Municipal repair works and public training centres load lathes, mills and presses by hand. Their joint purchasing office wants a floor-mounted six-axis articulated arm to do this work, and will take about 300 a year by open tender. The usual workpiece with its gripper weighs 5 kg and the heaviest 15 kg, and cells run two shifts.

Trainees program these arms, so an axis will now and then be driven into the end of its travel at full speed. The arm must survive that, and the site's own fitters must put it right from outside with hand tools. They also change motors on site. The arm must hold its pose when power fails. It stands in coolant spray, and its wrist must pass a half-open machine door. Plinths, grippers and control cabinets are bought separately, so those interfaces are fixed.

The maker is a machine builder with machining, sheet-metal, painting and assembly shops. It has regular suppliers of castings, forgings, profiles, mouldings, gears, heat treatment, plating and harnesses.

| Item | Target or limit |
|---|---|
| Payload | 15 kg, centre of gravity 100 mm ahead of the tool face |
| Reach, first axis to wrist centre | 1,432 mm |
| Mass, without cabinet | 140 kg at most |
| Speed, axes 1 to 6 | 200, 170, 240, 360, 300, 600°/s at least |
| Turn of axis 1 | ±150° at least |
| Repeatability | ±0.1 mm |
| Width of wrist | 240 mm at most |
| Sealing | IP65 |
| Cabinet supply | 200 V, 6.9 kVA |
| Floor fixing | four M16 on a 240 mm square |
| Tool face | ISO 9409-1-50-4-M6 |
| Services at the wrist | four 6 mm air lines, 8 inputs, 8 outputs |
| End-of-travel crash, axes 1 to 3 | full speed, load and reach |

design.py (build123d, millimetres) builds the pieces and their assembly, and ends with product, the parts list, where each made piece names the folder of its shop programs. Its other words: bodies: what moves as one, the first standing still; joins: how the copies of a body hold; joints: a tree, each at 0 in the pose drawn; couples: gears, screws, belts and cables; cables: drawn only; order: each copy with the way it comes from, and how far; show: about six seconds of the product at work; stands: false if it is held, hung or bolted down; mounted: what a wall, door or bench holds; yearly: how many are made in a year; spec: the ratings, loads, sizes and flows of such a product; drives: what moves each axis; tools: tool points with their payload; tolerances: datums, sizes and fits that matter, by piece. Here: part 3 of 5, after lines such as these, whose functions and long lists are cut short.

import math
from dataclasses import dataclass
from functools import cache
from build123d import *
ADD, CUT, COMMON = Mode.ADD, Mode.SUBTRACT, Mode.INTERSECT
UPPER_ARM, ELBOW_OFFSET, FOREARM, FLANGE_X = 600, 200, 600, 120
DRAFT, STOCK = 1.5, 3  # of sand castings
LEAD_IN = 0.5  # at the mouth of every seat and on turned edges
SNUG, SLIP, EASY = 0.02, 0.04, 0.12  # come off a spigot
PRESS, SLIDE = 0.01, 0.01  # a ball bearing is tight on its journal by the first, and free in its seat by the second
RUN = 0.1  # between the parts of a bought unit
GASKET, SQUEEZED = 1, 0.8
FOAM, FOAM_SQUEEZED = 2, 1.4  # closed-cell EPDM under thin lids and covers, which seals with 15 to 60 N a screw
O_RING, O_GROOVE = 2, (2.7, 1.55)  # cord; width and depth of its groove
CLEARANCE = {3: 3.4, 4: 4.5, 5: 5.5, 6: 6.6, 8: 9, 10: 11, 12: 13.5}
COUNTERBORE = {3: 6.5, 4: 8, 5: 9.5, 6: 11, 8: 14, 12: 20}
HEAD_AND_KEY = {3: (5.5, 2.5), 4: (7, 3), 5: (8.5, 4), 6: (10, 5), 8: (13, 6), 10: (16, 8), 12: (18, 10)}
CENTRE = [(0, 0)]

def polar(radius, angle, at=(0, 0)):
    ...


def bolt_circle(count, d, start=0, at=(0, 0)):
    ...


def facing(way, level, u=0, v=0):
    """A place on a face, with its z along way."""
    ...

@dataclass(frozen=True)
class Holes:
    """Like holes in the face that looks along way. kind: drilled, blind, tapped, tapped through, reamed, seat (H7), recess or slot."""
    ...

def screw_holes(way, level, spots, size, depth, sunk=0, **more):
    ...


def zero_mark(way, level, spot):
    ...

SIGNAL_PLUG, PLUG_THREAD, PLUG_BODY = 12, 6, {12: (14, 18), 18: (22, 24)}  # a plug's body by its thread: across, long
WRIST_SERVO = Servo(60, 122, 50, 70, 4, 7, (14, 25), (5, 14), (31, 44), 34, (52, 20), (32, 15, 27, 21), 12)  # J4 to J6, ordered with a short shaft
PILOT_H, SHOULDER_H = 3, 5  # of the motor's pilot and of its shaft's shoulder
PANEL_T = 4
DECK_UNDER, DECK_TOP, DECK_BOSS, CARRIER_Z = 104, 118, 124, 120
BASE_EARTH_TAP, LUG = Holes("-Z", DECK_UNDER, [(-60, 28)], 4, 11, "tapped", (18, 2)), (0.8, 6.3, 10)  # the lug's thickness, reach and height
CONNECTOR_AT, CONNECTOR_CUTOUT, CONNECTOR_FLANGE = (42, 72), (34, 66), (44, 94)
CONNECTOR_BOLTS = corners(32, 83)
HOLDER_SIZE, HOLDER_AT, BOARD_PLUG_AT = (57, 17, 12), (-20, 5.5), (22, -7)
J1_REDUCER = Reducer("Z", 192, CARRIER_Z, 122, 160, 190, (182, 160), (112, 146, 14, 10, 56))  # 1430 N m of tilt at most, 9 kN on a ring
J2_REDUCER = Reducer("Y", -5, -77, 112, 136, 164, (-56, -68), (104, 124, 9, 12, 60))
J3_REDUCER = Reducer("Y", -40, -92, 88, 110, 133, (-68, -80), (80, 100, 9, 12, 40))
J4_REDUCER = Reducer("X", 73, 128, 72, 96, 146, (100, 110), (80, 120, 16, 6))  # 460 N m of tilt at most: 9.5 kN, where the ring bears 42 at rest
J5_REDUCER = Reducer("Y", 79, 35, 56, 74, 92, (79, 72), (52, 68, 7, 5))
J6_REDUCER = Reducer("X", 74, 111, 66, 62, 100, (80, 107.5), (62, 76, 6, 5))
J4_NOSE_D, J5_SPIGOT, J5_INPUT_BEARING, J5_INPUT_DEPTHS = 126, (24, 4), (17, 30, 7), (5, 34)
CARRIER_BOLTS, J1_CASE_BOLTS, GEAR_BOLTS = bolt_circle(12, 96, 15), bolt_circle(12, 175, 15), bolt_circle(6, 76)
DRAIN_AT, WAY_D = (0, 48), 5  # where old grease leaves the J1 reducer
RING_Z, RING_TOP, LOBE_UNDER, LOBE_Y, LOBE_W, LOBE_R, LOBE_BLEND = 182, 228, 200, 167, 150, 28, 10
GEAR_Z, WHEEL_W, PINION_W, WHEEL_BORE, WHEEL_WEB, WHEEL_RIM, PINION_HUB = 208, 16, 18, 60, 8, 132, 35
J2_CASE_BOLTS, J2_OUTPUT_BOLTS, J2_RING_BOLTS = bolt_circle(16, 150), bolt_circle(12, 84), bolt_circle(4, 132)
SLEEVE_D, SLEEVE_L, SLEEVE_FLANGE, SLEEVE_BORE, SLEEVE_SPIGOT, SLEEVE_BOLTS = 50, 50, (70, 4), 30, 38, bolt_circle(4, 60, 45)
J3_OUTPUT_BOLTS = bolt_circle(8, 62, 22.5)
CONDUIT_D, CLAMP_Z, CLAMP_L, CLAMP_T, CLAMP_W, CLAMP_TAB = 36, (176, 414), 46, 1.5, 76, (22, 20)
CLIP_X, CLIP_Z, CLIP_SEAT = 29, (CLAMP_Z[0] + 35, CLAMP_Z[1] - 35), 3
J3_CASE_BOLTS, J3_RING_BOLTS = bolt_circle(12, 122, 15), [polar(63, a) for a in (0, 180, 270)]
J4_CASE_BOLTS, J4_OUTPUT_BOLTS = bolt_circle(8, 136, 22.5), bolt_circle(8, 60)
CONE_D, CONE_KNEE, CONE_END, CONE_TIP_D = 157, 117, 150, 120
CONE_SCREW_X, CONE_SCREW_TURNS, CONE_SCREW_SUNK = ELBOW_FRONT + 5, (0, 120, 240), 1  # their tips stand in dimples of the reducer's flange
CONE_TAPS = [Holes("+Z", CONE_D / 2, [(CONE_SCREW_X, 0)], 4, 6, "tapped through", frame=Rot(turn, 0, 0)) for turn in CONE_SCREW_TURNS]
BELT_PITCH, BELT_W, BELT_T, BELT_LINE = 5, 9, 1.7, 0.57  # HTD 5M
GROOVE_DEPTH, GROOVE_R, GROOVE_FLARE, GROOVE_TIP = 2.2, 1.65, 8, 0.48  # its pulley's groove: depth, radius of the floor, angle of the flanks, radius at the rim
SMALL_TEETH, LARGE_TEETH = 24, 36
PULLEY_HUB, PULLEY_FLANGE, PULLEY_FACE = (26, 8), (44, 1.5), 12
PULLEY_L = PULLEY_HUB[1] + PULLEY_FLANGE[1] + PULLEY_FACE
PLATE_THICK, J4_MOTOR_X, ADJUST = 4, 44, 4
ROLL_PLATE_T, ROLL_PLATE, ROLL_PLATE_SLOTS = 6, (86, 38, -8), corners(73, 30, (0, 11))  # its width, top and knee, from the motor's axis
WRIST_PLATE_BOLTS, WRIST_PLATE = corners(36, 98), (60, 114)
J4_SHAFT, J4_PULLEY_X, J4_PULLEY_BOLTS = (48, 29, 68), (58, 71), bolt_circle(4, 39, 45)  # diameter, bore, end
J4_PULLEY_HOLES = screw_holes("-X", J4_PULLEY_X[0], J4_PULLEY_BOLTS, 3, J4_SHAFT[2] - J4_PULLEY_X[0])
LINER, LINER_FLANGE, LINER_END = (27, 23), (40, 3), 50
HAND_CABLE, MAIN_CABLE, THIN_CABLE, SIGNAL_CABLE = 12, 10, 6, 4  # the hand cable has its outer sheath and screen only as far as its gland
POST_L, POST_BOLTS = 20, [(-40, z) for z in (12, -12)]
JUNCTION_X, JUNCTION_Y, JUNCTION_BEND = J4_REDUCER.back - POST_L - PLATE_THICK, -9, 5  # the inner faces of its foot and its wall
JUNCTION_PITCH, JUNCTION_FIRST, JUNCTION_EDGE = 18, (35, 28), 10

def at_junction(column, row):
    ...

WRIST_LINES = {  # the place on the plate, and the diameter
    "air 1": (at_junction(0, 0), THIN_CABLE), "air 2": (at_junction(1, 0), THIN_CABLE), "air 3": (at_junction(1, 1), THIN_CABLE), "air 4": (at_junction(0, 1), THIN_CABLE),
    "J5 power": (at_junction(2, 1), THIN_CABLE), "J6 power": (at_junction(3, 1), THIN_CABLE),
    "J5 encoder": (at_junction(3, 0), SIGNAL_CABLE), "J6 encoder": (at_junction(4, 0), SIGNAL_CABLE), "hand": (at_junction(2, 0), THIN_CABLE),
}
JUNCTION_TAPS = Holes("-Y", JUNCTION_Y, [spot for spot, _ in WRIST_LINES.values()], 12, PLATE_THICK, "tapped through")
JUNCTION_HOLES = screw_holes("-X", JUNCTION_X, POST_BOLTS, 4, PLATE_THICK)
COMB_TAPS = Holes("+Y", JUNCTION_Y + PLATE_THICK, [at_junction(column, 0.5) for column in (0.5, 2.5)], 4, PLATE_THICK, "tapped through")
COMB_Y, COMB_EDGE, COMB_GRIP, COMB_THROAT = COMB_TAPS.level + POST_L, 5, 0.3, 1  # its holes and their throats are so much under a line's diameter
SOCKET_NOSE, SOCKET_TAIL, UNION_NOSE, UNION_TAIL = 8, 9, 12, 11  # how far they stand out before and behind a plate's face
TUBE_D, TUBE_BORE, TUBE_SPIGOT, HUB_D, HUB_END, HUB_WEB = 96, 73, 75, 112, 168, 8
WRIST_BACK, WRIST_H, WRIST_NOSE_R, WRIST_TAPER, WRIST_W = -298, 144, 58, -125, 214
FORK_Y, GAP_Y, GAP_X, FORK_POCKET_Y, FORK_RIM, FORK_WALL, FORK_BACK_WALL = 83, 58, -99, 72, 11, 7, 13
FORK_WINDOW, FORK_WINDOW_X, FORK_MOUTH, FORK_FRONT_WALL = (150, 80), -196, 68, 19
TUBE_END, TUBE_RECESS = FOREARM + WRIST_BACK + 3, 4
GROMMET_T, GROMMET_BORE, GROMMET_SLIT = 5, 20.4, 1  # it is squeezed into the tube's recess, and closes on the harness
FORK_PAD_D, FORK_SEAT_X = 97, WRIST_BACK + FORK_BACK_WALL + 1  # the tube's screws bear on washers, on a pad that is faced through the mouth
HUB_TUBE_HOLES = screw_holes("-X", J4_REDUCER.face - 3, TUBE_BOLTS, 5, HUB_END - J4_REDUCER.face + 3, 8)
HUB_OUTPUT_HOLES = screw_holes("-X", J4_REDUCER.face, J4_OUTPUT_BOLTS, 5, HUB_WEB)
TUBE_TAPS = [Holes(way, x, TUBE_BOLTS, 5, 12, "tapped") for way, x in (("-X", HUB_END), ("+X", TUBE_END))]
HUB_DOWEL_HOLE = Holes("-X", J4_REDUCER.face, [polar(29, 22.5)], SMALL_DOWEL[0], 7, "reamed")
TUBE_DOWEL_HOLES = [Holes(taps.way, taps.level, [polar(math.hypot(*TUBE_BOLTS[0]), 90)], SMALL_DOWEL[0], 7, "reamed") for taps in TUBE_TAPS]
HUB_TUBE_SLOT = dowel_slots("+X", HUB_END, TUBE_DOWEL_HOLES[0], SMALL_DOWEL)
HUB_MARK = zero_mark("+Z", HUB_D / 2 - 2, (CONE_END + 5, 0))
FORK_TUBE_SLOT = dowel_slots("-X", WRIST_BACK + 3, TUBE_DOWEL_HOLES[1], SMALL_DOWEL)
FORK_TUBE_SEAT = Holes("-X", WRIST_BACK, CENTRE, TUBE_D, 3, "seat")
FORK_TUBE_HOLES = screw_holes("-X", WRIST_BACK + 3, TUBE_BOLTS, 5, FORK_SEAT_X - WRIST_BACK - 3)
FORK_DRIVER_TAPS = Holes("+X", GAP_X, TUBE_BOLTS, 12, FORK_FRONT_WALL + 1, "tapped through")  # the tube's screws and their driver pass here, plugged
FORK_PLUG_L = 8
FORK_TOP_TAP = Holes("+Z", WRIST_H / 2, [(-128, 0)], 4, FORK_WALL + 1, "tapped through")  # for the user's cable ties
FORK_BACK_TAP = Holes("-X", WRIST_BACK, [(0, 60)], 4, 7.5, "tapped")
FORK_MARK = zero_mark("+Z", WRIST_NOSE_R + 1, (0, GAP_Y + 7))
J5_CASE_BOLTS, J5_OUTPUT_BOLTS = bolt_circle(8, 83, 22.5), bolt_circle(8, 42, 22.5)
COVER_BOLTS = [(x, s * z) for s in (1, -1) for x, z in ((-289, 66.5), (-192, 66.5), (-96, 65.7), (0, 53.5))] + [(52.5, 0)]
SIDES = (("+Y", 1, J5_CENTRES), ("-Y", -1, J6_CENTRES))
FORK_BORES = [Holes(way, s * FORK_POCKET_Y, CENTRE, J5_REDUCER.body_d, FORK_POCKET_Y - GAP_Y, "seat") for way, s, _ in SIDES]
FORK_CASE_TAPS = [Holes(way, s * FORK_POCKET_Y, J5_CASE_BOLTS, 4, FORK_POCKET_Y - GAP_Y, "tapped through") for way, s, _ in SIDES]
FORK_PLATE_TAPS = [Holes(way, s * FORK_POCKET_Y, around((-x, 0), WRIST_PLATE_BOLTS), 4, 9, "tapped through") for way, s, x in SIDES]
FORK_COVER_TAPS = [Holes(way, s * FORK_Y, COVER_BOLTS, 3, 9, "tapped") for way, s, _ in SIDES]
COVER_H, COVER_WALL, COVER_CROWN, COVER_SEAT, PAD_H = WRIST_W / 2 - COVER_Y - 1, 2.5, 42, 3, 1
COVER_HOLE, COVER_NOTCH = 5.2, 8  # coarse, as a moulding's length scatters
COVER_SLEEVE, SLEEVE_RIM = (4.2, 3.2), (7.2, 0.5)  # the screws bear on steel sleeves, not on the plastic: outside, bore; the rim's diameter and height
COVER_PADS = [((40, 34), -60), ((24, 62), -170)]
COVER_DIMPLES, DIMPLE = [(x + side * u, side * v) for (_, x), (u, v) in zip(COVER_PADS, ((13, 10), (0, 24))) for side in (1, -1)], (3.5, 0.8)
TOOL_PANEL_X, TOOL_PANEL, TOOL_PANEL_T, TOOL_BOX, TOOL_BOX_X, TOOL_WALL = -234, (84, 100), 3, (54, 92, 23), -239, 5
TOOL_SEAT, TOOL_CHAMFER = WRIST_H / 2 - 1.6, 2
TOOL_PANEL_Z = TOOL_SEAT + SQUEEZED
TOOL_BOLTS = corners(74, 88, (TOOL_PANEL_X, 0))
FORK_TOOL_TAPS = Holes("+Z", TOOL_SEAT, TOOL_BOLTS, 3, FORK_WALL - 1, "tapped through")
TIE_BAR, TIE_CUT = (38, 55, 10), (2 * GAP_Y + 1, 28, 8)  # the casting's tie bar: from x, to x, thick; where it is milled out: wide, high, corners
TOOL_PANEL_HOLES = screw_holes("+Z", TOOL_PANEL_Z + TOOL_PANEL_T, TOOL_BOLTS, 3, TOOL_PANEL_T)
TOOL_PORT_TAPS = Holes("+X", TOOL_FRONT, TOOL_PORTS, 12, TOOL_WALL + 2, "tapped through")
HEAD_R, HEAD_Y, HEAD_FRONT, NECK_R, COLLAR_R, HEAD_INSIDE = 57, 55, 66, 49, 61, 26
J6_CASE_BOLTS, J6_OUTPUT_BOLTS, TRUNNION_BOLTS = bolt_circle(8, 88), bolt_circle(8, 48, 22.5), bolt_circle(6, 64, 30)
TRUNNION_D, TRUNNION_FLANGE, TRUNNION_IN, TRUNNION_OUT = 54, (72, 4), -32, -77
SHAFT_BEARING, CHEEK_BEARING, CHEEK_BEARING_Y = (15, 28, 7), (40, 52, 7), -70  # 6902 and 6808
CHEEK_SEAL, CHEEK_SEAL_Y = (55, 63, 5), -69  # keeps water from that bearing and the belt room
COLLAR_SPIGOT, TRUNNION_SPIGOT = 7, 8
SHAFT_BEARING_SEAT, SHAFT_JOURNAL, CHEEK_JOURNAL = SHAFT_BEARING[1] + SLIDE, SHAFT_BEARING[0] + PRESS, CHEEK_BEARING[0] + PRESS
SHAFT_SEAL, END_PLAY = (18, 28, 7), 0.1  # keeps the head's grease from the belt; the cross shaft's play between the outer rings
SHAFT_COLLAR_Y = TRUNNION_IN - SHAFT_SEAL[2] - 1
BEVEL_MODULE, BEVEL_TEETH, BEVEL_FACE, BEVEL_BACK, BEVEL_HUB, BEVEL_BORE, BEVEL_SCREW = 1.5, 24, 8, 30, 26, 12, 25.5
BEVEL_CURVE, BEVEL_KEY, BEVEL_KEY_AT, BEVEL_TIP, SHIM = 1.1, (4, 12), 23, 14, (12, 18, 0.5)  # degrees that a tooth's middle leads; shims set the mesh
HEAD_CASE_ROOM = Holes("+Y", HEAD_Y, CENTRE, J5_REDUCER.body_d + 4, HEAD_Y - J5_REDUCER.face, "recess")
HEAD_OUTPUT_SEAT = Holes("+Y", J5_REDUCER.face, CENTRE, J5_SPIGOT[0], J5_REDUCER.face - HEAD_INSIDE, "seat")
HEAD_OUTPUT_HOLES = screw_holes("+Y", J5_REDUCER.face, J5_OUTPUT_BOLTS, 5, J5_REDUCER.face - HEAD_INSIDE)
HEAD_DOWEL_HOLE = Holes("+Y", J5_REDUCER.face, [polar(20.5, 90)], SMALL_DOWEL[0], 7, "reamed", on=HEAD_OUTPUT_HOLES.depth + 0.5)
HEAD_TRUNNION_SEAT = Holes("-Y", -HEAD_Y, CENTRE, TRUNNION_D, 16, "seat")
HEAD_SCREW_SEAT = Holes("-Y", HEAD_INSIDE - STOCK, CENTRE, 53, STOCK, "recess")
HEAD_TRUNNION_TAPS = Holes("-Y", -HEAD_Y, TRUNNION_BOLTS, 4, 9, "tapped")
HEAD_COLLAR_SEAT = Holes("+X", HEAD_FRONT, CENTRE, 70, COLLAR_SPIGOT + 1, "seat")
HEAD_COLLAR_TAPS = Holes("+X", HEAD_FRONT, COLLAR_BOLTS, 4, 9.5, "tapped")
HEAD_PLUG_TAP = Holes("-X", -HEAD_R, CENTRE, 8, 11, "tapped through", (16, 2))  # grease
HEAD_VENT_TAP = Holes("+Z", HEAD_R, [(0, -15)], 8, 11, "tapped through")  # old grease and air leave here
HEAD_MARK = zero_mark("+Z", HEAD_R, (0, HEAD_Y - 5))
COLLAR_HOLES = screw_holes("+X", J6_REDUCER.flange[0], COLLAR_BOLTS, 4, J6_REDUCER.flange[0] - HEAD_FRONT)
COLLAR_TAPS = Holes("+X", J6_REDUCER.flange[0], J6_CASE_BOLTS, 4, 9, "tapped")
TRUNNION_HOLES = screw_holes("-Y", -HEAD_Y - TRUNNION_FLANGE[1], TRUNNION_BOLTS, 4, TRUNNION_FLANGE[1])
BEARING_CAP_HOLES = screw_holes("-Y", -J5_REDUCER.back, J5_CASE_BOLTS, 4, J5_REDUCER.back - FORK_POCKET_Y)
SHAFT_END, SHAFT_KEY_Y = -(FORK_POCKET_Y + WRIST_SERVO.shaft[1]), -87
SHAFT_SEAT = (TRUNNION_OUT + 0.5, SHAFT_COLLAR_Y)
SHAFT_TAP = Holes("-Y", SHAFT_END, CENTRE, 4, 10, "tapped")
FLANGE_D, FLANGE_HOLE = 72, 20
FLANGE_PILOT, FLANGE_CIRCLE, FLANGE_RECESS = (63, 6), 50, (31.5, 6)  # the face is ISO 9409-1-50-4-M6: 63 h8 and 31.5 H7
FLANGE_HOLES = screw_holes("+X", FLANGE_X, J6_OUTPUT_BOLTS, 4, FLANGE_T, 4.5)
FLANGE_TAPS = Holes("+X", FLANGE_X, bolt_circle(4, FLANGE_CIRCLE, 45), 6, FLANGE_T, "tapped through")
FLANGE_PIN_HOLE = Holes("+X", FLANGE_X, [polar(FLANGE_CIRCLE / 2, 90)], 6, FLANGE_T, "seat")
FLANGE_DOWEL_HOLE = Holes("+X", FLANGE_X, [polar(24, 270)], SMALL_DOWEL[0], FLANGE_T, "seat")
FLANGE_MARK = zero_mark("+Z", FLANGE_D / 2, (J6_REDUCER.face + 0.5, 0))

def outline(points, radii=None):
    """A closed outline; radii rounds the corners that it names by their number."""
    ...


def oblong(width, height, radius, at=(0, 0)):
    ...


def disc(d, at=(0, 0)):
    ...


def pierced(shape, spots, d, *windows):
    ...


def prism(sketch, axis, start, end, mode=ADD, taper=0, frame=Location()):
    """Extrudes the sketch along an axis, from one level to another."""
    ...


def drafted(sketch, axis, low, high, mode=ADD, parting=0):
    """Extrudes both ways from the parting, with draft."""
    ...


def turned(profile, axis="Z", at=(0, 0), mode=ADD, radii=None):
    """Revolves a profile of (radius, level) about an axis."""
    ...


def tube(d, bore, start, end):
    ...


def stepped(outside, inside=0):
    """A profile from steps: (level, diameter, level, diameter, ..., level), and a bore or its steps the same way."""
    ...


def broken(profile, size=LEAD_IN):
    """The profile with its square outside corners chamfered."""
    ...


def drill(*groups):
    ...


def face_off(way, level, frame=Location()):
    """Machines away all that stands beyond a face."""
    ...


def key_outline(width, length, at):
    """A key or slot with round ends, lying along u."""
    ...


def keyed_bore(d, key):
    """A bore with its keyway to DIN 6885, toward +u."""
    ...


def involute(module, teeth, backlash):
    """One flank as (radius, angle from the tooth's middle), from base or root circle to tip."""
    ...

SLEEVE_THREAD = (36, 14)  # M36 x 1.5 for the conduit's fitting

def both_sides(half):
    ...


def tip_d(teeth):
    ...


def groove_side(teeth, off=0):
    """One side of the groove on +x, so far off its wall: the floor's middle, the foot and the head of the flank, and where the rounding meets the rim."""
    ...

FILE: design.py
def grooves(teeth):
    floor, foot, head, rim = groove_side(teeth)
    with BuildSketch() as groove:
        with BuildLine():
            RadiusArc(floor, foot, GROOVE_R)
            Line(foot, head)
            RadiusArc(head, rim, -GROOVE_TIP)
            Polyline(rim, (rim[0] + 1, rim[1]), (rim[0] + 1, 0))
            mirror(about=Plane.XZ)
        make_face()
    with BuildSketch() as sketch:
        with PolarLocations(0, teeth):
            add(groove.sketch)
    return sketch.sketch


PULLEY_PROFILE = broken(stepped((0, 19, 1, PULLEY_HUB[0], PULLEY_HUB[1], PULLEY_FLANGE[0], PULLEY_L - PULLEY_FACE, tip_d(SMALL_TEETH), PULLEY_L), WRIST_SERVO.shaft[0]), 0.4)
J4_PULLEY_PROFILE = broken(stepped((J4_PULLEY_X[0], tip_d(LARGE_TEETH), J4_PULLEY_X[1]), (J4_PULLEY_X[0], J4_SHAFT[1], J4_SHAFT[2], J4_SHAFT[0], J4_PULLEY_X[1])), 0.4)


def make_pulley():
    with BuildPart() as pulley:
        turned(PULLEY_PROFILE)
        prism(grooves(SMALL_TEETH), "Z", PULLEY_L - PULLEY_FACE, PULLEY_L, CUT)
        prism(keyed_bore(WRIST_SERVO.shaft[0], WRIST_SERVO.key[0]), "Z", 0, PULLEY_L, CUT)
    return pulley.part


def pulley_flange_outline():
    return pierced(disc(PULLEY_FLANGE[0]), CENTRE, CLEARANCE[4])


def make_pulley_flange():  # guides the belt, and holds the pulley on its shaft
    with BuildPart() as flange:
        prism(pulley_flange_outline(), "Z", 0, PULLEY_FLANGE[1])
    return flange.part


def make_hollow_pulley():
    with BuildPart() as pulley:
        turned(J4_PULLEY_PROFILE, "X")
        prism(grooves(LARGE_TEETH), "X", *J4_PULLEY_X, CUT)
        drill(J4_PULLEY_HOLES)
    return pulley.part


def slotted(shape, spots, angle):
    """A motor plate: the pilot's hole, and slots that set the belt's tension."""
    with BuildSketch() as sketch:
        add(shape)
        Circle(WRIST_SERVO.pilot / 2 + 0.15, mode=CUT)
        with Locations(*spots):
            SlotCenterToCenter(ADJUST, CLEARANCE[4], rotation=angle, mode=CUT)
    return sketch.sketch


MOTOR_PLATE_TAPS, ROLL_PLATE_TAPS = (Holes("+Z", thick, WRIST_SERVO.bolts, 4, thick, "tapped through") for thick in (PLATE_THICK, ROLL_PLATE_T))


def wrist_plate_outline():
    return slotted(oblong(*WRIST_PLATE, 5), WRIST_PLATE_BOLTS, 0)


def roll_plate_outline():
    (wide, top, knee), low = ROLL_PLATE, WRIST_SERVO.square / 2 + 1
    half = [(low, -low), (wide / 2, knee - ADJUST), (wide / 2, top)]
    return slotted(outline(both_sides(half), dict.fromkeys(range(6), 4)), ROLL_PLATE_SLOTS, 90)


def make_wrist_motor_plate():
    with BuildPart() as plate:
        prism(wrist_plate_outline(), "Z", 0, PLATE_THICK)
        drill(MOTOR_PLATE_TAPS)
    return plate.part


def make_roll_motor_plate():
    with BuildPart() as plate:
        prism(roll_plate_outline(), "Z", 0, ROLL_PLATE_T)
        drill(ROLL_PLATE_TAPS)
    return plate.part


JUNCTION_KNEE = (JUNCTION_X - JUNCTION_BEND, JUNCTION_Y - JUNCTION_BEND)  # the axis of the plate's bend
JUNCTION_LOW, JUNCTION_HIGH = at_junction(0, 0)[1] - JUNCTION_EDGE, at_junction(0, 1)[1] + JUNCTION_EDGE


def junction_shape(front, side, edge):
    """The outline round both rows, its rear corner cut back under the slanted lid."""
    (rear, low), (knee, high) = at_junction(4, 0), at_junction(3, 1)
    return outline([(front, low - edge), (front, high + edge), (knee - side, high + edge), (rear - side, low + edge), (rear - side, low - edge)], {2: 3, 3: 3, 4: 3})


def junction_wall():
    return junction_shape(JUNCTION_KNEE[0], JUNCTION_EDGE, JUNCTION_EDGE)


def junction_foot():
    """It reaches down to the posts, past the liner."""
    (y, z), knee, edge = POST_BOLTS[0], JUNCTION_KNEE[1], 7
    points = [(knee, JUNCTION_LOW), (knee, JUNCTION_HIGH), (knee - 15, JUNCTION_HIGH), (y - edge, z + edge), (y - edge, -z - edge), (y + edge, -z - edge), (y + edge, JUNCTION_LOW)]
    return outline(points, {2: 3, 3: 6, 4: 6, 5: 6, 6: 6})


def make_junction_plate():  # the J4 belt passes over it once the plugs are off
    (x, y), outer = JUNCTION_KNEE, JUNCTION_BEND + PLATE_THICK
    with BuildSketch() as bend:
        add(pierced(disc(2 * outer, (x, y)), [(x, y)], 2 * JUNCTION_BEND))
        add(oblong(outer, outer, 0, (x + outer / 2, y + outer / 2)), mode=COMMON)
    with BuildPart() as plate:
        prism(junction_wall(), "Y", JUNCTION_Y, JUNCTION_Y + PLATE_THICK)
        prism(bend.sketch, "Z", JUNCTION_LOW, JUNCTION_HIGH)
        prism(junction_foot(), "X", JUNCTION_X, JUNCTION_X + PLATE_THICK)
        drill(JUNCTION_TAPS, COMB_TAPS, JUNCTION_HOLES)
    return plate.part


def comb_outline():
    middle = COMB_TAPS.spots[0][1]
    with BuildSketch() as sketch:
        add(pierced(junction_shape(JUNCTION_FIRST[0] + 8, 8, COMB_EDGE), COMB_TAPS.spots, CLEARANCE[4]))
        for (x, z), d in WRIST_LINES.values():
            add([disc(d - COMB_GRIP, (x, z)), oblong(d - COMB_THROAT, 2 * COMB_EDGE, 0, (x, z + math.copysign(COMB_EDGE, z - middle)))], mode=CUT)
    return sketch.sketch


def make_cable_comb():  # each line snaps into it, so that the twist of J4 doesn't reach the contacts
    with BuildPart() as comb:
        prism(comb_outline(), "Y", COMB_Y, COMB_Y + PLATE_THICK)
    return comb.part


# ================================================================ forearm
LINER_PROFILE = broken(stepped((LINER_END, LINER[0] - EASY, J4_REDUCER.face - LINER_FLANGE[1], LINER_FLANGE[0], J4_REDUCER.face), LINER[1]))
HUB_PROFILE = broken([(J4_REDUCER.output_d / 2, J4_REDUCER.face - 3), (HUB_D / 2, J4_REDUCER.face - 3), (HUB_D / 2, CONE_END + 2), (TUBE_D / 2 + 3, CONE_END + 9),
                      (TUBE_D / 2, HUB_END), ((TUBE_SPIGOT - SLIP) / 2, HUB_END), ((TUBE_SPIGOT - SLIP) / 2, HUB_END + 3), (35, HUB_END + 3), (35, J4_REDUCER.face + HUB_WEB),
                      (LINER[1] / 2 + 1, J4_REDUCER.face + HUB_WEB), (LINER[1] / 2 + 1, J4_REDUCER.face), (J4_REDUCER.output_d / 2, J4_REDUCER.face)])
TUBE_PROFILE = broken(stepped((HUB_END, TUBE_D - SLIP, TUBE_END), (HUB_END, TUBE_SPIGOT, HUB_END + TUBE_RECESS, TUBE_BORE, TUBE_END - TUBE_RECESS, TUBE_SPIGOT, TUBE_END)), 0.4)


def make_cable_liner():  # turns with the forearm inside the fast hollow shaft
    with BuildPart() as liner:
        turned(LINER_PROFILE, "X")
    return liner.part


def make_forearm_hub():
    with BuildPart() as hub:
        turned(HUB_PROFILE, "X")
        drill(HUB_TUBE_HOLES, HUB_TUBE_SLOT, HUB_OUTPUT_HOLES, HUB_DOWEL_HOLE, HUB_MARK)
    return hub.part


def make_forearm_tube():
    with BuildPart() as forearm:
        turned(TUBE_PROFILE, "X")
        drill(*TUBE_TAPS, *TUBE_DOWEL_HOLES)
    return forearm.part


def grommet_outline():
    return pierced(disc(TUBE_SPIGOT + 0.4), CENTRE, GROMMET_BORE, oblong(GROMMET_SLIT, TUBE_SPIGOT, 0, (0, TUBE_SPIGOT / 2)))


def make_harness_grommet():  # holds the harness where it enters the fork, so that the twist of J4 ends there
    with BuildPart() as grommet:
        prism(grommet_outline(), "Z", 0, GROMMET_T)
    return grommet.part


# ================================================================ wrist
def wrist_outline(back, grown=0):
    """The side of fork and covers: parallel at the back, then a long arc in to the round nose."""
    half, run = WRIST_H / 2, -WRIST_TAPER
    sweep = (run**2 + half**2 - WRIST_NOSE_R**2) / (2 * (half - WRIST_NOSE_R))
    turn = 90 - math.degrees(math.atan2(run, sweep - half))
    x, z = polar(WRIST_NOSE_R + grown, turn)
    with BuildSketch() as sketch:
        with BuildLine():
            Polyline((WRIST_TAPER, half + grown), (back, half + grown), (back, -half - grown), (WRIST_TAPER, -half - grown))
            RadiusArc((WRIST_TAPER, half + grown), (x, z), sweep + grown)
            RadiusArc((x, -z), (WRIST_TAPER, -half - grown), sweep + grown)
            ThreePointArc((x, z), (WRIST_NOSE_R + grown, 0), (x, -z))
        make_face()
    return sketch.sketch


def fork_pocket():
    with BuildSketch() as sketch:
        add(wrist_outline(WRIST_BACK + FORK_RIM, -FORK_RIM))
        fillet(sketch.vertices().group_by(Axis.X)[0], 11)
    return sketch.sketch


@cache
def fork_casting():
    """The outside of the fork as it is cast, parted along the plane of J4 and J5."""
    wide = FORK_Y + STOCK + 1
    with BuildPart() as casting:
        drafted(oblong(400, 2 * wide, 0, (WRIST_BACK - STOCK - 1 + 200, 0)), "Z", -80, 80)
        prism(wrist_outline(WRIST_BACK - 10), "Y", -100, 100, COMMON)
        for top in (80, -80):
            with BuildSketch(Plane.XY):
                add(oblong(300, 2 * GAP_Y, 14, (GAP_X + 150, 0)))
            with BuildSketch(Plane.XY.offset(top)):
                add(oblong(300, 2 * GAP_Y + 4.4, 14, (GAP_X + 150 - 13, 0)))
            loft(mode=CUT)
    return casting.part


@cache
def fork_room():
    """The motor room with a window in each side and the way to the tube."""
    back, front = WRIST_BACK + FORK_BACK_WALL, GAP_X - FORK_FRONT_WALL
    with BuildPart() as room:
        prism(oblong(2 * (FORK_POCKET_Y - 9), WRIST_H - 2 * FORK_WALL, 8), "X", back, front)
        fillet(room.faces().filter_by(Plane.YZ).edges(), 5)
        prism(oblong(*FORK_WINDOW, 8, (FORK_WINDOW_X, 0)), "Y", -FORK_Y - 5, FORK_Y + 5)
        turned(tube(FORK_PAD_D, 0, back, FORK_SEAT_X + STOCK), "X", mode=CUT)
        turned(tube(FORK_MOUTH, 0, WRIST_BACK - 5, FORK_SEAT_X + STOCK + 1), "X")
    return room.part


def tool_recess():
    return oblong(TOOL_PANEL[0] + 2, TOOL_PANEL[1] + 2, 7, (TOOL_PANEL_X, 0))


def tool_window():
    return oblong(TOOL_BOX[0] - 2 * TOOL_WALL + 2, TOOL_BOX[1] - 10, 5.5, (TOOL_BOX_X - 1, 0))


def make_fork():
    with BuildPart() as fork:
        add(fork_casting())
        add(fork_room(), mode=CUT)
        face_off("-X", WRIST_BACK)
        for way, side, _ in SIDES:
            face_off(way, side * FORK_Y)
            prism(fork_pocket(), "Y", side * FORK_POCKET_Y, side * FORK_Y, CUT)
        prism(tool_recess(), "Z", TOOL_SEAT, WRIST_H, CUT)
        prism(tool_window(), "Z", TOOL_SEAT - FORK_WALL - 1, TOOL_SEAT, CUT)
        turned(tube(FORK_PAD_D + 3, 0, FORK_SEAT_X, FORK_SEAT_X + 2 * STOCK), "X", mode=CUT)
        prism(oblong(*TIE_CUT), "X", TIE_BAR[0] - 1, WRIST_NOSE_R + 1, CUT)
        drill(FORK_TUBE_SEAT, FORK_TUBE_HOLES, FORK_TUBE_SLOT, FORK_DRIVER_TAPS, *FORK_BORES, *FORK_CASE_TAPS, *FORK_PLATE_TAPS, *FORK_COVER_TAPS, FORK_TOOL_TAPS,
              FORK_TOP_TAP, FORK_BACK_TAP, FORK_MARK)
    return fork.part


@cache
def cover_body(wall=0):
    """The cover's crowned outside, its rim at z = 0; with wall, the room inside it."""
    bulge = COVER_CROWN - math.sqrt(COVER_CROWN**2 - (COVER_CROWN - COVER_H) ** 2)
    with BuildPart() as body:
        prism(wrist_outline(WRIST_BACK - 60, bulge - wall), "Z", -30, COVER_H - wall)
        fillet(body.edges().group_by(Axis.Z)[-1].filter_by(lambda e: e.center().X > WRIST_BACK - 59), COVER_CROWN - wall)
        face_off("-Z", -1 if wall else 0)
        face_off("-X", WRIST_BACK + wall, Pos(WRIST_BACK, 0, 0) * Rot(0, 6, 0) * Pos(-WRIST_BACK, 0, 0))
        fillet(body.faces().sort_by(Axis.X)[0].edges().filter_by(lambda e: e.center().Z > 0.1), 4.5 - wall)
        for size, x in COVER_PADS:
            prism(oblong(size[0] - 2 * wall, size[1] - 2 * wall, 5 - wall, (x, 0)), "Z", COVER_H - wall - 0.5, COVER_H + PAD_H - wall, taper=10)
    return body.part


def scallops(d, low, high, mode, taper):
    """At each screw a notch from the edge, or the boss behind it."""
    for x, y in COVER_BOLTS:
        way = 0 if y == 0 else math.copysign(90, y)
        with BuildSketch() as notch:
            with Locations(polar(6, way, (x, y))):
                SlotCenterToCenter(12, d, rotation=way)
        prism(notch.sketch, "Z", low, high, mode, taper)


@cache
def cover_room():
    with BuildPart() as room:
        add(cover_body(COVER_WALL))
        scallops(COVER_NOTCH + 2 * COVER_WALL - 1.5, -2, COVER_H, CUT, -1.5)
    return room.part


def make_wrist_cover():
    with BuildPart() as cover:
        add(cover_body())
        add(cover_room(), mode=CUT)
        scallops(COVER_NOTCH, COVER_SEAT, COVER_H, CUT, -1.5)
        for spot in COVER_DIMPLES:
            prism(disc(DIMPLE[0], spot), "Z", COVER_H + PAD_H, COVER_H + PAD_H - DIMPLE[1], CUT, 10)
        drill(Holes("+Z", COVER_SEAT, COVER_BOLTS, COVER_HOLE, COVER_SEAT))
    return cover.part


def cover_gasket_outline():
    return pierced(wrist_outline(WRIST_BACK), COVER_BOLTS, COVER_SLEEVE[0] + 0.2, fork_pocket())


def make_cover_gasket():
    with BuildPart() as gasket:
        prism(cover_gasket_outline(), "Z", 0, FOAM)
    return gasket.part


def tool_plate():
    return oblong(*TOOL_PANEL, 6, (TOOL_PANEL_X, 0))


def tool_box():
    return oblong(*TOOL_BOX[:2], 4, (TOOL_BOX_X, 0))


def make_tool_panel():
    with BuildPart() as panel:
        prism(tool_plate(), "Z", TOOL_PANEL_Z, TOOL_PANEL_Z + TOOL_PANEL_T)
        prism(tool_box(), "Z", TOOL_PANEL_Z, TOOL_PANEL_Z + TOOL_BOX[2])
        chamfer(panel.edges().group_by(Axis.Z)[-1], TOOL_CHAMFER)
        prism(tool_window(), "Z", TOOL_PANEL_Z, TOOL_PANEL_Z + TOOL_BOX[2] - TOOL_PANEL_T, CUT)
        drill(TOOL_PANEL_HOLES, TOOL_PORT_TAPS)
    return panel.part


def tool_gasket_outline():
    return pierced(tool_plate(), TOOL_BOLTS, CLEARANCE[3], tool_window())


def make_tool_gasket():
    with BuildPart() as gasket:
        prism(tool_gasket_outline(), "Z", 0, GASKET)
    return gasket.part


# ================================================================ head
@cache
def head_casting():
    """The outside of the head as it is cast, parted along the plane of J5 and J6."""
    front = HEAD_FRONT + STOCK
    with BuildPart() as casting:
        turned(tube(2 * HEAD_R, 0, -HEAD_Y - 6, HEAD_Y + 6), "Y")
        turned([(0, 0), (NECK_R, 0), (NECK_R, 43), (COLLAR_R, 54), (COLLAR_R, front + 2), (0, front + 2)], "X", radii={2: 10, 3: 4})
        drafted(oblong(200, 2 * (HEAD_Y + STOCK + 1), 0, (front + 1 - 100, 0)), "Z", -70, 70, COMMON)
    return casting.part


@cache
def head_room():
    """The room of the bevel gears, open toward the trunnion and the J6 reducer."""
    r, bore, right, left = HEAD_R - 10, TRUNNION_D / 2 - STOCK, 14 - HEAD_Y, HEAD_INSIDE - STOCK
    throat, mouth = left - 1, HEAD_COLLAR_SEAT.d / 2 - 4
    with BuildPart() as room:
        turned([(0, -HEAD_Y - 5), (bore, -HEAD_Y - 5), (bore, right), (r, right), (r, left), (0, left)], "Y", radii={3: 8, 4: 8})
        turned([(0, 0), (throat, 0), (throat, 38), (mouth, 50), (mouth, HEAD_FRONT + 5), (0, HEAD_FRONT + 5)], "X")
    return room.part

def make_head():
    with BuildPart() as head:
        add(head_casting())
        add(head_room(), mode=CUT)
        face_off("+X", HEAD_FRONT)
        face_off("+Y", HEAD_Y)
        face_off("-Y", -HEAD_Y)
        drill(HEAD_CASE_ROOM, HEAD_OUTPUT_SEAT, HEAD_SCREW_SEAT, HEAD_OUTPUT_HOLES, HEAD_DOWEL_HOLE, HEAD_TRUNNION_SEAT, HEAD_TRUNNION_TAPS, HEAD_COLLAR_SEAT, HEAD_COLLAR_TAPS,
              HEAD_PLUG_TAP, HEAD_VENT_TAP, HEAD_MARK)
    return head.part


COLLAR_PROFILE = broken(stepped((HEAD_FRONT - COLLAR_SPIGOT, HEAD_COLLAR_SEAT.d - SLIP, HEAD_FRONT, 2 * COLLAR_R, J6_REDUCER.flange[0]), J6_REDUCER.body_d))
SPACER_ENDS = (TRUNNION_OUT + SHAFT_BEARING[2], SHAFT_COLLAR_Y - SHAFT_BEARING[2])
SEAL_TRACK, CAP_END = (CHEEK_SEAL_Y + 0.5, -HEAD_Y - TRUNNION_FLANGE[1]), CHEEK_SEAL_Y + CHEEK_SEAL[2]
TRUNNION_PROFILE = broken(stepped(
    (TRUNNION_OUT, CHEEK_JOURNAL, CHEEK_BEARING_Y, CHEEK_BEARING[0] + 3, SEAL_TRACK[0], CHEEK_SEAL[0], SEAL_TRACK[1], TRUNNION_FLANGE[0], -HEAD_Y, TRUNNION_D - SLIP,
     TRUNNION_SPIGOT - HEAD_Y, 38, TRUNNION_IN),
    (TRUNNION_OUT, SHAFT_BEARING_SEAT, SPACER_ENDS[0], 25, SPACER_ENDS[1] - END_PLAY, SHAFT_BEARING_SEAT, TRUNNION_IN)))
BEARING_CAP_PROFILE = broken(stepped((-J5_REDUCER.back, J5_REDUCER.flange_d, -FORK_POCKET_Y, J5_REDUCER.body_d - SLIP, CAP_END),
                                     (-J5_REDUCER.back, 48, CHEEK_BEARING_Y - CHEEK_BEARING[2] - 0.5, CHEEK_BEARING[1] + SLIDE, CHEEK_SEAL_Y, CHEEK_SEAL[1], CAP_END)))
# The O-rings' grooves: the bore that each seals in, and the level of its middle.
COLLAR_GROOVE, TRUNNION_GROOVE, CAP_GROOVE = (HEAD_COLLAR_SEAT.d, HEAD_FRONT - 3.5), (TRUNNION_D, 4.5 - HEAD_Y), (J5_REDUCER.body_d, CAP_END - 3.5)
SHIM_AT = BEVEL_BACK + SHIM[2]
SHAFT_PROFILE = broken(stepped((SHAFT_END, WRIST_SERVO.shaft[0] - SNUG, SHAFT_SEAT[0], SHAFT_JOURNAL, SHAFT_COLLAR_Y, SHAFT_SEAL[0], -SHIM_AT, BEVEL_BORE - SNUG, -BEVEL_TIP)), 0.4)
SPACER_PROFILE = broken(tube(18.5, SHAFT_BEARING[0] + 0.2, *SPACER_ENDS), 0.3)
FLANGE_PROFILE = broken(stepped((J6_REDUCER.face - 2, FLANGE_D, FLANGE_X - FLANGE_PILOT[1], FLANGE_PILOT[0] - SNUG, FLANGE_X),
                                (J6_REDUCER.face - 2, J6_REDUCER.output_d, J6_REDUCER.face, FLANGE_HOLE, FLANGE_X - FLANGE_RECESS[1], FLANGE_RECESS[0], FLANGE_X)))


def o_ring_groove(axis, bore, level):
    wide, deep = O_GROOVE
    turned(tube(bore, bore - 2 * deep, level - wide / 2, level + wide / 2), axis, mode=CUT)


def make_nose_collar():
    with BuildPart() as collar:
        turned(COLLAR_PROFILE, "X")
        o_ring_groove("X", *COLLAR_GROOVE)
        face_off("+Y", HEAD_Y)
        face_off("-Y", -HEAD_Y)
        drill(COLLAR_HOLES, COLLAR_TAPS)
    return collar.part


def make_trunnion():  # carries the head in the right cheek, and the cross shaft inside it
    with BuildPart() as trunnion:
        turned(TRUNNION_PROFILE, "Y")
        o_ring_groove("Y", *TRUNNION_GROOVE)
        drill(TRUNNION_HOLES)
    return trunnion.part


def make_bearing_cap():
    with BuildPart() as cap:
        turned(BEARING_CAP_PROFILE, "Y")
        o_ring_groove("Y", *CAP_GROOVE)
        drill(BEARING_CAP_HOLES)
    return cap.part


def make_bearing_spacer():  # takes the pulley screw's force from one inner ring to the other, past the balls
    with BuildPart() as spacer:
        turned(SPACER_PROFILE, "Y")
    return spacer.part


KEY_FLOOR, BEVEL_KEY_FLOOR = WRIST_SERVO.shaft[0] / 2 - 3, BEVEL_BORE / 2 - 2.5  # keyways to DIN 6885


def make_cross_shaft():  # lies on the J5 axis and takes the J6 drive into the head
    with BuildPart() as shaft:
        turned(SHAFT_PROFILE, "Y")
        prism(key_outline(*WRIST_SERVO.key, (SHAFT_KEY_Y, 0)), "X", KEY_FLOOR, 10, CUT)
        prism(key_outline(*BEVEL_KEY, (-BEVEL_KEY_AT, 0)), "X", BEVEL_KEY_FLOOR, 10, CUT)
        drill(SHAFT_TAP)
    return shaft.part


def make_tool_flange():
    with BuildPart() as flange:
        turned(FLANGE_PROFILE, "X")
        drill(FLANGE_HOLES, FLANGE_TAPS, FLANGE_PIN_HOLE, FLANGE_DOWEL_HOLE, FLANGE_MARK)
    return flange.part


# ================================================================ bought: screws and small parts
def hexagon(flats):
    with BuildSketch() as sketch:
        RegularPolygon(flats / 2, 6, major_radius=False)
    return sketch.sketch


@cache
def make_screw(standard, size, length):
    """ISO4762 (cap), ISO7380 (button) or ISO4026 (set screw)."""
    head, key = HEAD_AND_KEY[size]
    shank = [(0, -length), (0.39 * size, -length), (size / 2, 0.12 * size - length), (size / 2, 0)]
    if standard == "ISO4762":
        top, crown = size, [(head / 2, 0), (head / 2, 0.9 * size), (0.45 * head, size)]
    elif standard == "ISO7380":
        top, key = 0.55 * size, 0.625 * size
        crown = [(0.95 * size, 0), (0.95 * size, 0.15 * top), (0.8 * size, 0.55 * top), (0.42 * size, top)]
    else:
        top, key, crown = 0, size / 2, []
    with BuildPart() as screw:
        turned([*shank, *crown, (0, top)])
        prism(hexagon(key), "Z", top, top - 0.45 * size, CUT)
    return screw.part


@cache
def make_ring(bore, d, width):
    with BuildPart() as ring:
        turned(broken(tube(d, bore, 0, width), 0.3))
    return ring.part


@cache
def make_bearing(bore, d, width, inner):
    """The inner ring of a ball bearing with its row of balls, or the outer ring with its raceway."""
    split, balls, edge = bore + (d - bore) / 3, bore + (d - bore) * 2 / 3, width / 4
    band = (0, split, edge, balls, width - edge, split, width)
    raceway = (0, split + RUN, edge - RUN / 2, balls + RUN, width - edge + RUN / 2, split + RUN, width)
    with BuildPart() as ring:
        turned(broken(stepped(band, bore) if inner else stepped((0, d, width), raceway), 0.3))
    return ring.part


@cache
def make_lip_seal(shaft, d, width):
    """Its lip stands 0.2 into the shaft's room, and its rubber back 0.1 into its seat."""
    r, big, lip = shaft / 2, d / 2 + 0.1, min(3, (d - shaft) / 5)
    with BuildPart() as seal:
        turned([(r + 1, 0), (big, 0), (big, width), (big - 2, width), (big - 2, 2), (r + lip, 2), (r + lip, width - 1), (r + 1, width - 1), (r - 0.2, width - 2.5), (r + 1, 2)])
    return seal.part


def make_dowel(d, length):
    with BuildPart() as dowel:
        turned(broken(tube(d, 0, 0, length), d / 10))
    return dowel.part


@cache
def make_washer(bore, d, thick):
    with BuildPart() as washer:
        turned(tube(d, bore, 0, thick))
    return washer.part


def make_o_ring(seat):
    with BuildPart() as ring:
        Torus((seat - O_RING) / 2, O_RING / 2)
    return ring.part


def make_key(width, length):
    with BuildPart() as key:
        prism(key_outline(width, length, (0, 0)), "X", 0, width)
    return key.part


def make_shim():
    with BuildPart() as shim:
        turned(tube(SHIM[1], SHIM[0], 0, SHIM[2]))
    return shim.part


def make_sleeve(size, rim, through):
    """A flanged sleeve that passes through a cover or lid, and its foam."""
    with BuildPart() as sleeve:
        turned(stepped((-through - FOAM_SQUEEZED, size[0], 0, *rim), size[1]))
    return sleeve.part


def make_earth_lug():
    thick, reach, high = LUG
    with BuildPart() as lug:
        prism(pierced(key_outline(8, 12, (-2, 0)), CENTRE, 4.3), "Z", 0, thick)
        turned(tube(4.2, 0, 0, high), at=(-reach, 0))
    return lug.part


def make_spacer(size, length):
    """A hexagon spacer with a stud below and a tapped hole above."""
    with BuildPart() as spacer:
        prism(hexagon(HEAD_AND_KEY[size][0]), "Z", 0, length)
        turned(tube(size, 0, -size - 1, 0))
        turned(tube(size, 0, length - min(length - 2, 10), length), mode=CUT)
    return spacer.part


def make_blind_plug():
    """Closes a hole that takes a lifting eye."""
    with BuildPart() as plug:
        turned([(0, -6), (4, -6), (4, 0), (9, 0), (9, 1.5), (6, 3), (0, 3)])
        prism(hexagon(5), "Z", 3, 0.5, CUT)
    return plug.part


def make_driver_plug():
    with BuildPart() as plug:
        turned(broken(tube(FORK_DRIVER_TAPS.d, 0, -FORK_PLUG_L, 0)))
        prism(hexagon(6), "Z", 0, -4, CUT)
    return plug.part


def make_conduit_clip():
    """A strap over the conduit, with an eye at each end."""
    def arch(r, low):
        with BuildSketch() as sketch:
            with Locations((0, CONDUIT_D / 2 + 0.3)):
                Circle(r)
                Rectangle(2 * r, CONDUIT_D / 2 + 0.3 - low, align=(Align.CENTER, Align.MAX))
            Rectangle(4 * CLIP_X, 20, align=(Align.CENTER, Align.MAX), mode=CUT)
        return sketch.sketch

    with BuildPart() as clip:
        prism(arch(CONDUIT_D / 2 + 2.5, 0), "Y", -4, 4)
        prism(arch(CONDUIT_D / 2 + 0.5, -1), "Y", -4, 4, CUT)
        for x in (CLIP_X, -CLIP_X):
            turned(broken(stepped((0, 20, 8), (0, CLEARANCE[5], CLIP_SEAT, COUNTERBORE[5] + 1, 8)), 1), at=(x, 0))
    return clip.part


GLAND_HOLES = {MAIN_CABLE: -2.5, SIGNAL_CABLE: 5.5, HAND_CABLE: 0}  # where each cable passes its gland's insert


def make_gland(thread, *cables):
    r = thread / 2
    with BuildPart() as gland:
        turned([(r - 3.5, -8), (r, -8), (r, 0), (r + 0.5, 0), (r + 0.5, 23), (r + 2, 23), (r + 1, 27), (r - 2.5, 31), (0, 31), (0, 20), (r - 3.5, 20)], radii={6: 3})
        for d in cables:
            prism(disc(d + 0.2, (GLAND_HOLES[d], 0)), "Z", 20, 31, CUT)
        for low, high in ((0, 5), (10, 23)):
            prism(pierced(hexagon(thread + 5), CENTRE, thread - 1), "Z", low, high)
    return gland.part


def make_air_union():
    """A push-in bulkhead union for 6 mm tube."""
    with BuildPart() as union:
        turned(stepped((-UNION_TAIL, 10.5, -7, 12, 0, 12.5, 9, 8, 10.5, 11.5, UNION_NOSE), 6.1))
        prism(pierced(hexagon(13), CENTRE, 8), "Z", 0, 4)
    return union.part


def make_signal_socket():
    """A keyed socket with its cap."""
    with BuildPart() as socket:
        turned(stepped((-SOCKET_TAIL, 10, -6, 12, 0, 12, SOCKET_NOSE, 14.5, 24)))
        prism(hexagon(14), "Z", 0, 4)
    return socket.part


SOCKET_MOUTH = Holes("+Z", SOCKET_NOSE, CENTRE, SIGNAL_PLUG, PLUG_THREAD + 1)


def make_junction_socket():
    with BuildPart() as socket:
        turned(stepped((-SOCKET_TAIL, 10, -6, 12, 0, 13.6, SOCKET_NOSE)))
        prism(hexagon(14), "Z", 0, 4)
        drill(SOCKET_MOUTH)
    return socket.part


def make_encoder_socket():
    """Its keyed insert lies in the mouth."""
    with BuildPart() as socket:
        turned(broken(stepped((-8, 25, 0, 27, 20), (-8, 0, 10, 22, 20))))
        prism(hexagon(28), "Z", 0, 4)
        prism(oblong(3, 3, 0, (0, 11)), "Z", 10, 19)
    return socket.part


def make_motor_plug(thread):
    """Its nut screws into the socket."""
    d, long = PLUG_BODY[thread]
    with BuildPart() as plug:
        turned(broken(stepped((-PLUG_THREAD, thread, 0, d, long / 2, d - 3, long))))
    return plug.part


def make_connector_housing():
    """The bulkhead housing of the robot cable's connector, with its insert and its locking lever."""
    (wide, high), body = CONNECTOR_FLANGE, 28
    with BuildPart() as housing:
        prism(pierced(oblong(wide, high, 4), CONNECTOR_BOLTS, CLEARANCE[4]), "Z", 0, 4)
        prism(oblong(wide - 1, 71, 5), "Z", 4, body)
        prism(oblong(CONNECTOR_CUTOUT[0] - 2, CONNECTOR_CUTOUT[1] - 4, 4), "Z", -PANEL_T - 4, 0)
        for side in (1, -1):
            prism(outline([(-20, 14), (-10, 14), (20, body + 6), (20, body + 14), (12, body + 14)]), "Y", side * 35.5, side * 37.5)
    return housing.part


def make_connector_gasket():
    with BuildPart() as gasket:
        prism(pierced(oblong(*CONNECTOR_FLANGE, 4), CONNECTOR_BOLTS, CLEARANCE[4], oblong(*CONNECTOR_CUTOUT, 3)), "Z", 0, GASKET)
    return gasket.part


def make_connector_hood():
    with BuildPart() as hood:
        prism(outline([(-35.4, 28), (35.4, 28), (35.4, 112), (4, 120), (-35.4, 84)], {2: 8, 3: 14, 4: 14}), "X", -21.5, 21.5)
        fillet(hood.edges().filter_by(lambda e: abs(e.center().X) > 21 and e.center().Z > 29), 4)
        turned(broken(tube(30, 0, 110, 128), 3), at=(0, 16))
    return hood.part


def make_cell_holder():
    long, wide, high = HOLDER_SIZE
    with BuildPart() as holder:
        prism(oblong(long, wide, 1), "Z", 0, high)
        turned(tube(14.3, 0, -25.15, 25.15), "X", (0, 8.5), CUT)
        prism(oblong(50.3, 13, 0), "Z", 8.5, high, CUT)
    return holder.part


def make_cell():
    with BuildPart() as cell:
        turned(stepped((0, 14.3, 49.1, 5.1, 50.3)))
    return cell.part


def make_board_plug():
    with BuildPart() as plug:
        prism(oblong(26, 4.6, 0), "Z", 0, 8)
    return plug.part


def make_conduit_fitting():
    """A 45 degree fitting, which bends toward +x."""
    with BuildPart() as fitting:
        turned(stepped((-SLEEVE_THREAD[1], SLEEVE_THREAD[0], 0, 46, 10), SLEEVE_BORE))
        prism(pierced(hexagon(47), CENTRE, 40), "Z", 0, 7)
        revolve(Plane.XY.offset(10) * pierced(disc(44), CENTRE, SLEEVE_BORE).face(), Axis((FITTING_BEND, 0, 10), (0, 1, 0)), 45)
        socket = turned(stepped((0, 44, 4, 49, 22, 45, 26), (0, SLEEVE_BORE, 4, CONDUIT_D + 0.4, 26)), mode=Mode.PRIVATE)
        add(FITTING_MOUTH * socket)
    return fitting.part


FITTING_BEND = 42
FITTING_MOUTH = Pos(FITTING_BEND, 0, 10) * Rot(0, 45, 0) * Pos(-FITTING_BEND, 0, 0)


def make_belt(teeth, centres):
    """It lies round the motor's pulley at the origin and the driven one at +x."""
    def loop(extra):
        small, large = tip_d(SMALL_TEETH) / 2 + extra, tip_d(teeth) / 2 + extra
        angle = 90 + math.degrees(math.asin((large - small) / centres))
        a, b = polar(small, angle), polar(large, angle, (centres, 0))
        with BuildSketch() as sketch:
            with BuildLine():
                Line(a, b)
                ThreePointArc(b, (centres + large, 0), (b[0], -b[1]))
                Line((b[0], -b[1]), (a[0], -a[1]))
                ThreePointArc((a[0], -a[1]), (-small, 0), a)
            make_face()
        return sketch.sketch

    with BuildPart() as belt:
        prism(loop(BELT_T), "Z", -BELT_W / 2, BELT_W / 2)
        prism(loop(0), "Z", -BELT_W / 2, BELT_W / 2, CUT)
    return belt.part


BEVEL_TAP = Holes("+X", BEVEL_HUB / 2, [(0, BEVEL_SCREW)], 4, (BEVEL_HUB - BEVEL_BORE) / 2)


def make_bevel_gear(hand):
    """A stock Zerol mitre gear, its cone's apex at the origin, with its keyway and a set screw's hole toward +x."""
    pitch, lean = BEVEL_MODULE * BEVEL_TEETH / 2, math.sqrt(0.5)
    cone, root = pitch / lean, 1.25 * BEVEL_MODULE * lean
    small = 1 - BEVEL_FACE / cone
    flank = involute(BEVEL_MODULE, BEVEL_TEETH / lean, 0.15)
    flank = [(cone - 1.5 * BEVEL_MODULE, flank[0][1]), *flank[::2]]
    back = [polar(r, side * a) for side in (-1, 1) for r, a in flank[::-side]]
    tooth = [Vector(u * lean, v, 2 * pitch - u * lean) for u, v in back]
    with BuildPart() as gear:
        turned([(BEVEL_BORE / 2, (pitch + root) * small), ((pitch - root) * small, (pitch + root) * small), (pitch - root, pitch + root), (BEVEL_HUB / 2, pitch + root + 1.5),
                (BEVEL_HUB / 2, BEVEL_BACK), (BEVEL_BORE / 2, BEVEL_BACK)])
        sections = ((1, 0), ((1 + small) / 2, hand * BEVEL_CURVE), (small, 0))
        one = Solid.make_loft([Wire.make_polygon([(p * share).rotate(Axis.Z, lead) for p in tooth]) for share, lead in sections])
        with PolarLocations(0, BEVEL_TEETH):
            add(one)
        prism(keyed_bore(BEVEL_BORE, BEVEL_KEY[0]), "Z", 0, BEVEL_BACK, CUT)
        drill(BEVEL_TAP)
    return gear.part


# ================================================================ bought: servo motors
def motor_section(servo):
    """Square, with the corners hollowed for the flange's screws."""
    with BuildSketch() as sketch:
        Rectangle(servo.square - 2, servo.square - 2)
        with Locations(*[polar(servo.circle / 2 + servo.square / 5, 45 + 90 * k) for k in range(4)]):
            Circle(servo.square / 5 + servo.screw + 1.5, mode=CUT)
        fillet(sketch.vertices(), servo.square / 40)
    return sketch.sketch


@cache
def make_motor_stator(servo):
    (shaft, _), (rotor, long), half = servo.shaft, servo.rotor, servo.square / 2
    with BuildPart() as stator:
        prism(pierced(oblong(servo.square, servo.square, servo.square / 10), servo.bolts, CLEARANCE[servo.screw]), "Z", -servo.flange, 0)
        prism(motor_section(servo), "Z", -servo.stator, -servo.flange)
        turned(broken(tube(servo.pilot - SNUG, 0, -1, PILOT_H)))
        if not servo.small:  # the boss of a lifting eye, and cooling grooves
            turned(broken(tube(14, 6, 0, half + 3)), "X", (0, -servo.stator / 2))
            for u, v in [(s * half, k * 9) for s in (1, -1) for k in (-2, 2)] + [(k * 9, -half) for k in (-2, 2)]:
                prism(oblong(4, 4, 0, (u, v)), "Z", -servo.stator + 6, -servo.flange - 6, CUT)
        wide, high, long_box, _ = servo.box
        prism(oblong(wide, high + 1, 3, (0, half + (high - 1) / 2)), "Z", servo.box_back, servo.box_back + long_box)
        drill(servo.power, *[servo.signal] * servo.small)
        middle = -servo.stator / 2 - 2
        turned(stepped((-servo.stator, shaft + 4 + RUN, middle - long / 2 - 0.05, rotor + 1, middle + long / 2 + 0.05, shaft + 4 + RUN, PILOT_H)), mode=CUT)
    return stator.part


@cache
def make_motor_rotor(servo):
    (shaft, out), (rotor, long), (key, key_long) = servo.shaft, servo.rotor, servo.key
    middle = -servo.stator / 2 - 2
    with BuildPart() as part:
        turned(stepped((12 - servo.length, 8, 8 - servo.stator - servo.brake, shaft + 4, middle - long / 2, rotor, middle + long / 2, shaft + 4, SHOULDER_H, shaft - 0.02, out)))
        chamfer(part.edges().group_by(Axis.Z)[-1], LEAD_IN)
        prism(oblong(key - 0.02, key_long, key / 2 - 0.1, (0, out - 3 - key_long / 2)), "X", 0, shaft / 2 + key / 2 - 0.5)
        drill(servo.end_tap)
    return part.part


@cache
def make_motor_brake(servo):
    top, bottom = -servo.stator, -servo.stator - servo.brake
    with BuildPart() as brake:
        prism(motor_section(servo), "Z", top - 0.62 * servo.brake, top)
        chamfer(brake.edges().group_by(Axis.Z)[-1], 0.6)
        turned([(0, bottom), (0.4 * servo.square, bottom), (0.46 * servo.square, bottom + 8), (0.46 * servo.square, top - 0.6 * servo.brake), (0, top - 0.6 * servo.brake)])
        if not servo.small:  # lugs with the screws that hold the motor together
            for spot in bolt_circle(4, 0.86 * servo.square, 45):
                turned(broken(stepped((bottom + 4, 7, bottom + 8, 11, top - 0.6 * servo.brake))), at=spot)
                prism(Pos(*spot) * hexagon(3), "Z", bottom + 4, bottom + 6, CUT)
        turned(stepped((bottom, 8 + RUN, bottom + 7, servo.shaft[0] + 4 + RUN, top)), mode=CUT)
    return brake.part


@cache
def make_motor_encoder(servo):
    d, long = servo.encoder
    with BuildPart() as encoder:
        turned([(0, -servo.length), (d / 2, -servo.length), (d / 2, long - servo.length), (4.05, long - servo.length), (4.05, 11 - servo.length), (0, 11 - servo.length)], radii={1: 3})
        prism(oblong(d / 3, 12, 2, (0, d / 2 - 3)), "Z", 4 - servo.length, long - servo.length - 3)
        drill(*[servo.signal] * (not servo.small))
    return encoder.part


def by_depth(unit, *steps):
    """Steps given by their depth behind the output face, turned into levels."""
    return tuple(value if k % 2 else unit.level(value) for k, value in enumerate(steps))


def case_outside(unit, front):
    near, far = sorted(abs(level - unit.face) for level in unit.flange)
    steps = [front, J4_NOSE_D if unit == J4_REDUCER else unit.body_d - SNUG] if near > front else []
    steps += [near, unit.flange_d - SLIP, far]
    return by_depth(unit, *steps, *([unit.body_d - SNUG, unit.length] if far < unit.length else []))


def main_bearings(unit):
    """Depth, bore, outside and width of the bearings that carry the output."""
    return [(depth, *unit.bearing[:3]) for depth in unit.bearing[3:]]


def make_main_bearing(unit):
    _, bore, d, width = main_bearings(unit)[0]
    with BuildPart() as bearing:
        turned(broken(tube(d, bore + RUN, 0, width), 0.3))
    return bearing.part


def bearing_places(unit):
    way = ("+" if unit.back > unit.face else "-") + unit.axis
    return [facing(way, unit.level(depth)) for depth, *_ in main_bearings(unit)]


def cycloidal_case(unit, front):
    """The pin ring, with the seats of its angular contact pair."""
    (a, _, d, w), (b, *_) = main_bearings(unit)
    bore = unit.output_d + RUN
    turned(broken(stepped(case_outside(unit, front), by_depth(unit, front, bore, a, d, a + w, bore + 6, b, d, b + w, bore, unit.length))), unit.axis)


def cycloidal_carrier(unit, inside, spigot=()):
    (a, bore, _, w), (b, *_) = main_bearings(unit)
    d, middle, gap = unit.output_d - SLIP, (a + w + b) / 2, RUN / 2
    outside = (*spigot, 0, d, a - gap, bore, a + w + gap, d + 5, middle - 0.5, bore, middle + 0.5, d + 5, b - gap, bore, b + w + gap, d, unit.length)
    turned(broken(stepped(by_depth(unit, *outside), by_depth(unit, *inside)), 0.4), unit.axis)


J1_CASE_TAPS = Holes("+Z", RING_Z, J1_CASE_BOLTS, 6, J1_REDUCER.flange[0] - J1_REDUCER.flange[1], "tapped through")
J1_CARRIER_WAY = Holes("-Z", CARRIER_Z, [DRAIN_AT], WAY_D, J1_REDUCER.length)
J1_CARRIER_TAPS = Holes("-Z", CARRIER_Z, CARRIER_BOLTS, 8, 18, "tapped through")
J1_INPUT_TAPS = Holes("+Z", GEAR_Z, GEAR_BOLTS, 5, 10, "tapped through")
J2_CASE_HOLES = screw_holes("-Y", J2_REDUCER.flange[1], J2_CASE_BOLTS, 6, 12)
J2_OUTPUT_HOLES = screw_holes("+Y", J2_REDUCER.back, J2_OUTPUT_BOLTS, 8, J2_REDUCER.length, 15)
J3_CASE_HOLES = screw_holes("-Y", J3_REDUCER.flange[1], J3_CASE_BOLTS, 5, 12)
J3_OUTPUT_HOLES = screw_holes("+Y", J3_REDUCER.back, J3_OUTPUT_BOLTS, 8, J3_REDUCER.length, 9)
J4_CASE_HOLES = screw_holes("+X", J4_REDUCER.flange[1], J4_CASE_BOLTS, 5, 10)
J4_CASE_DIMPLES = [Holes("+Z", J4_REDUCER.flange_d / 2, taps.spots, taps.d + RUN, CONE_SCREW_SUNK, frame=taps.frame) for taps in CONE_TAPS]
J4_POST_TAPS = Holes("-X", J4_REDUCER.back, POST_BOLTS, 4, 8, "tapped through")
J4_OUTPUT_TAPS = Holes("+X", J4_REDUCER.face, J4_OUTPUT_BOLTS, 5, 10, "tapped through")
J4_INPUT_TAPS = Holes("-X", J4_SHAFT[2], J4_PULLEY_BOLTS, 3, 8, "tapped through")
J5_CASE_HOLES = screw_holes("+Y", J5_REDUCER.back, J5_CASE_BOLTS, 4, 7)
J5_OUTPUT_TAPS = Holes("-Y", J5_REDUCER.face, J5_OUTPUT_BOLTS, 5, 9, "tapped through")
J5_INPUT_TAP = Holes("+Y", -SHAFT_END, CENTRE, 4, 10, "tapped through")
J6_CASE_HOLES = screw_holes("+X", J6_REDUCER.flange[1], J6_CASE_BOLTS, 4, 27.5, 5)
J6_CASE_MARK = zero_mark("+Z", J6_REDUCER.flange_d / 2, (J6_REDUCER.flange[1] - 8, 0))
J6_OUTPUT_TAPS = Holes("+X", J6_REDUCER.face, J6_OUTPUT_BOLTS, 4, 9, "tapped through")
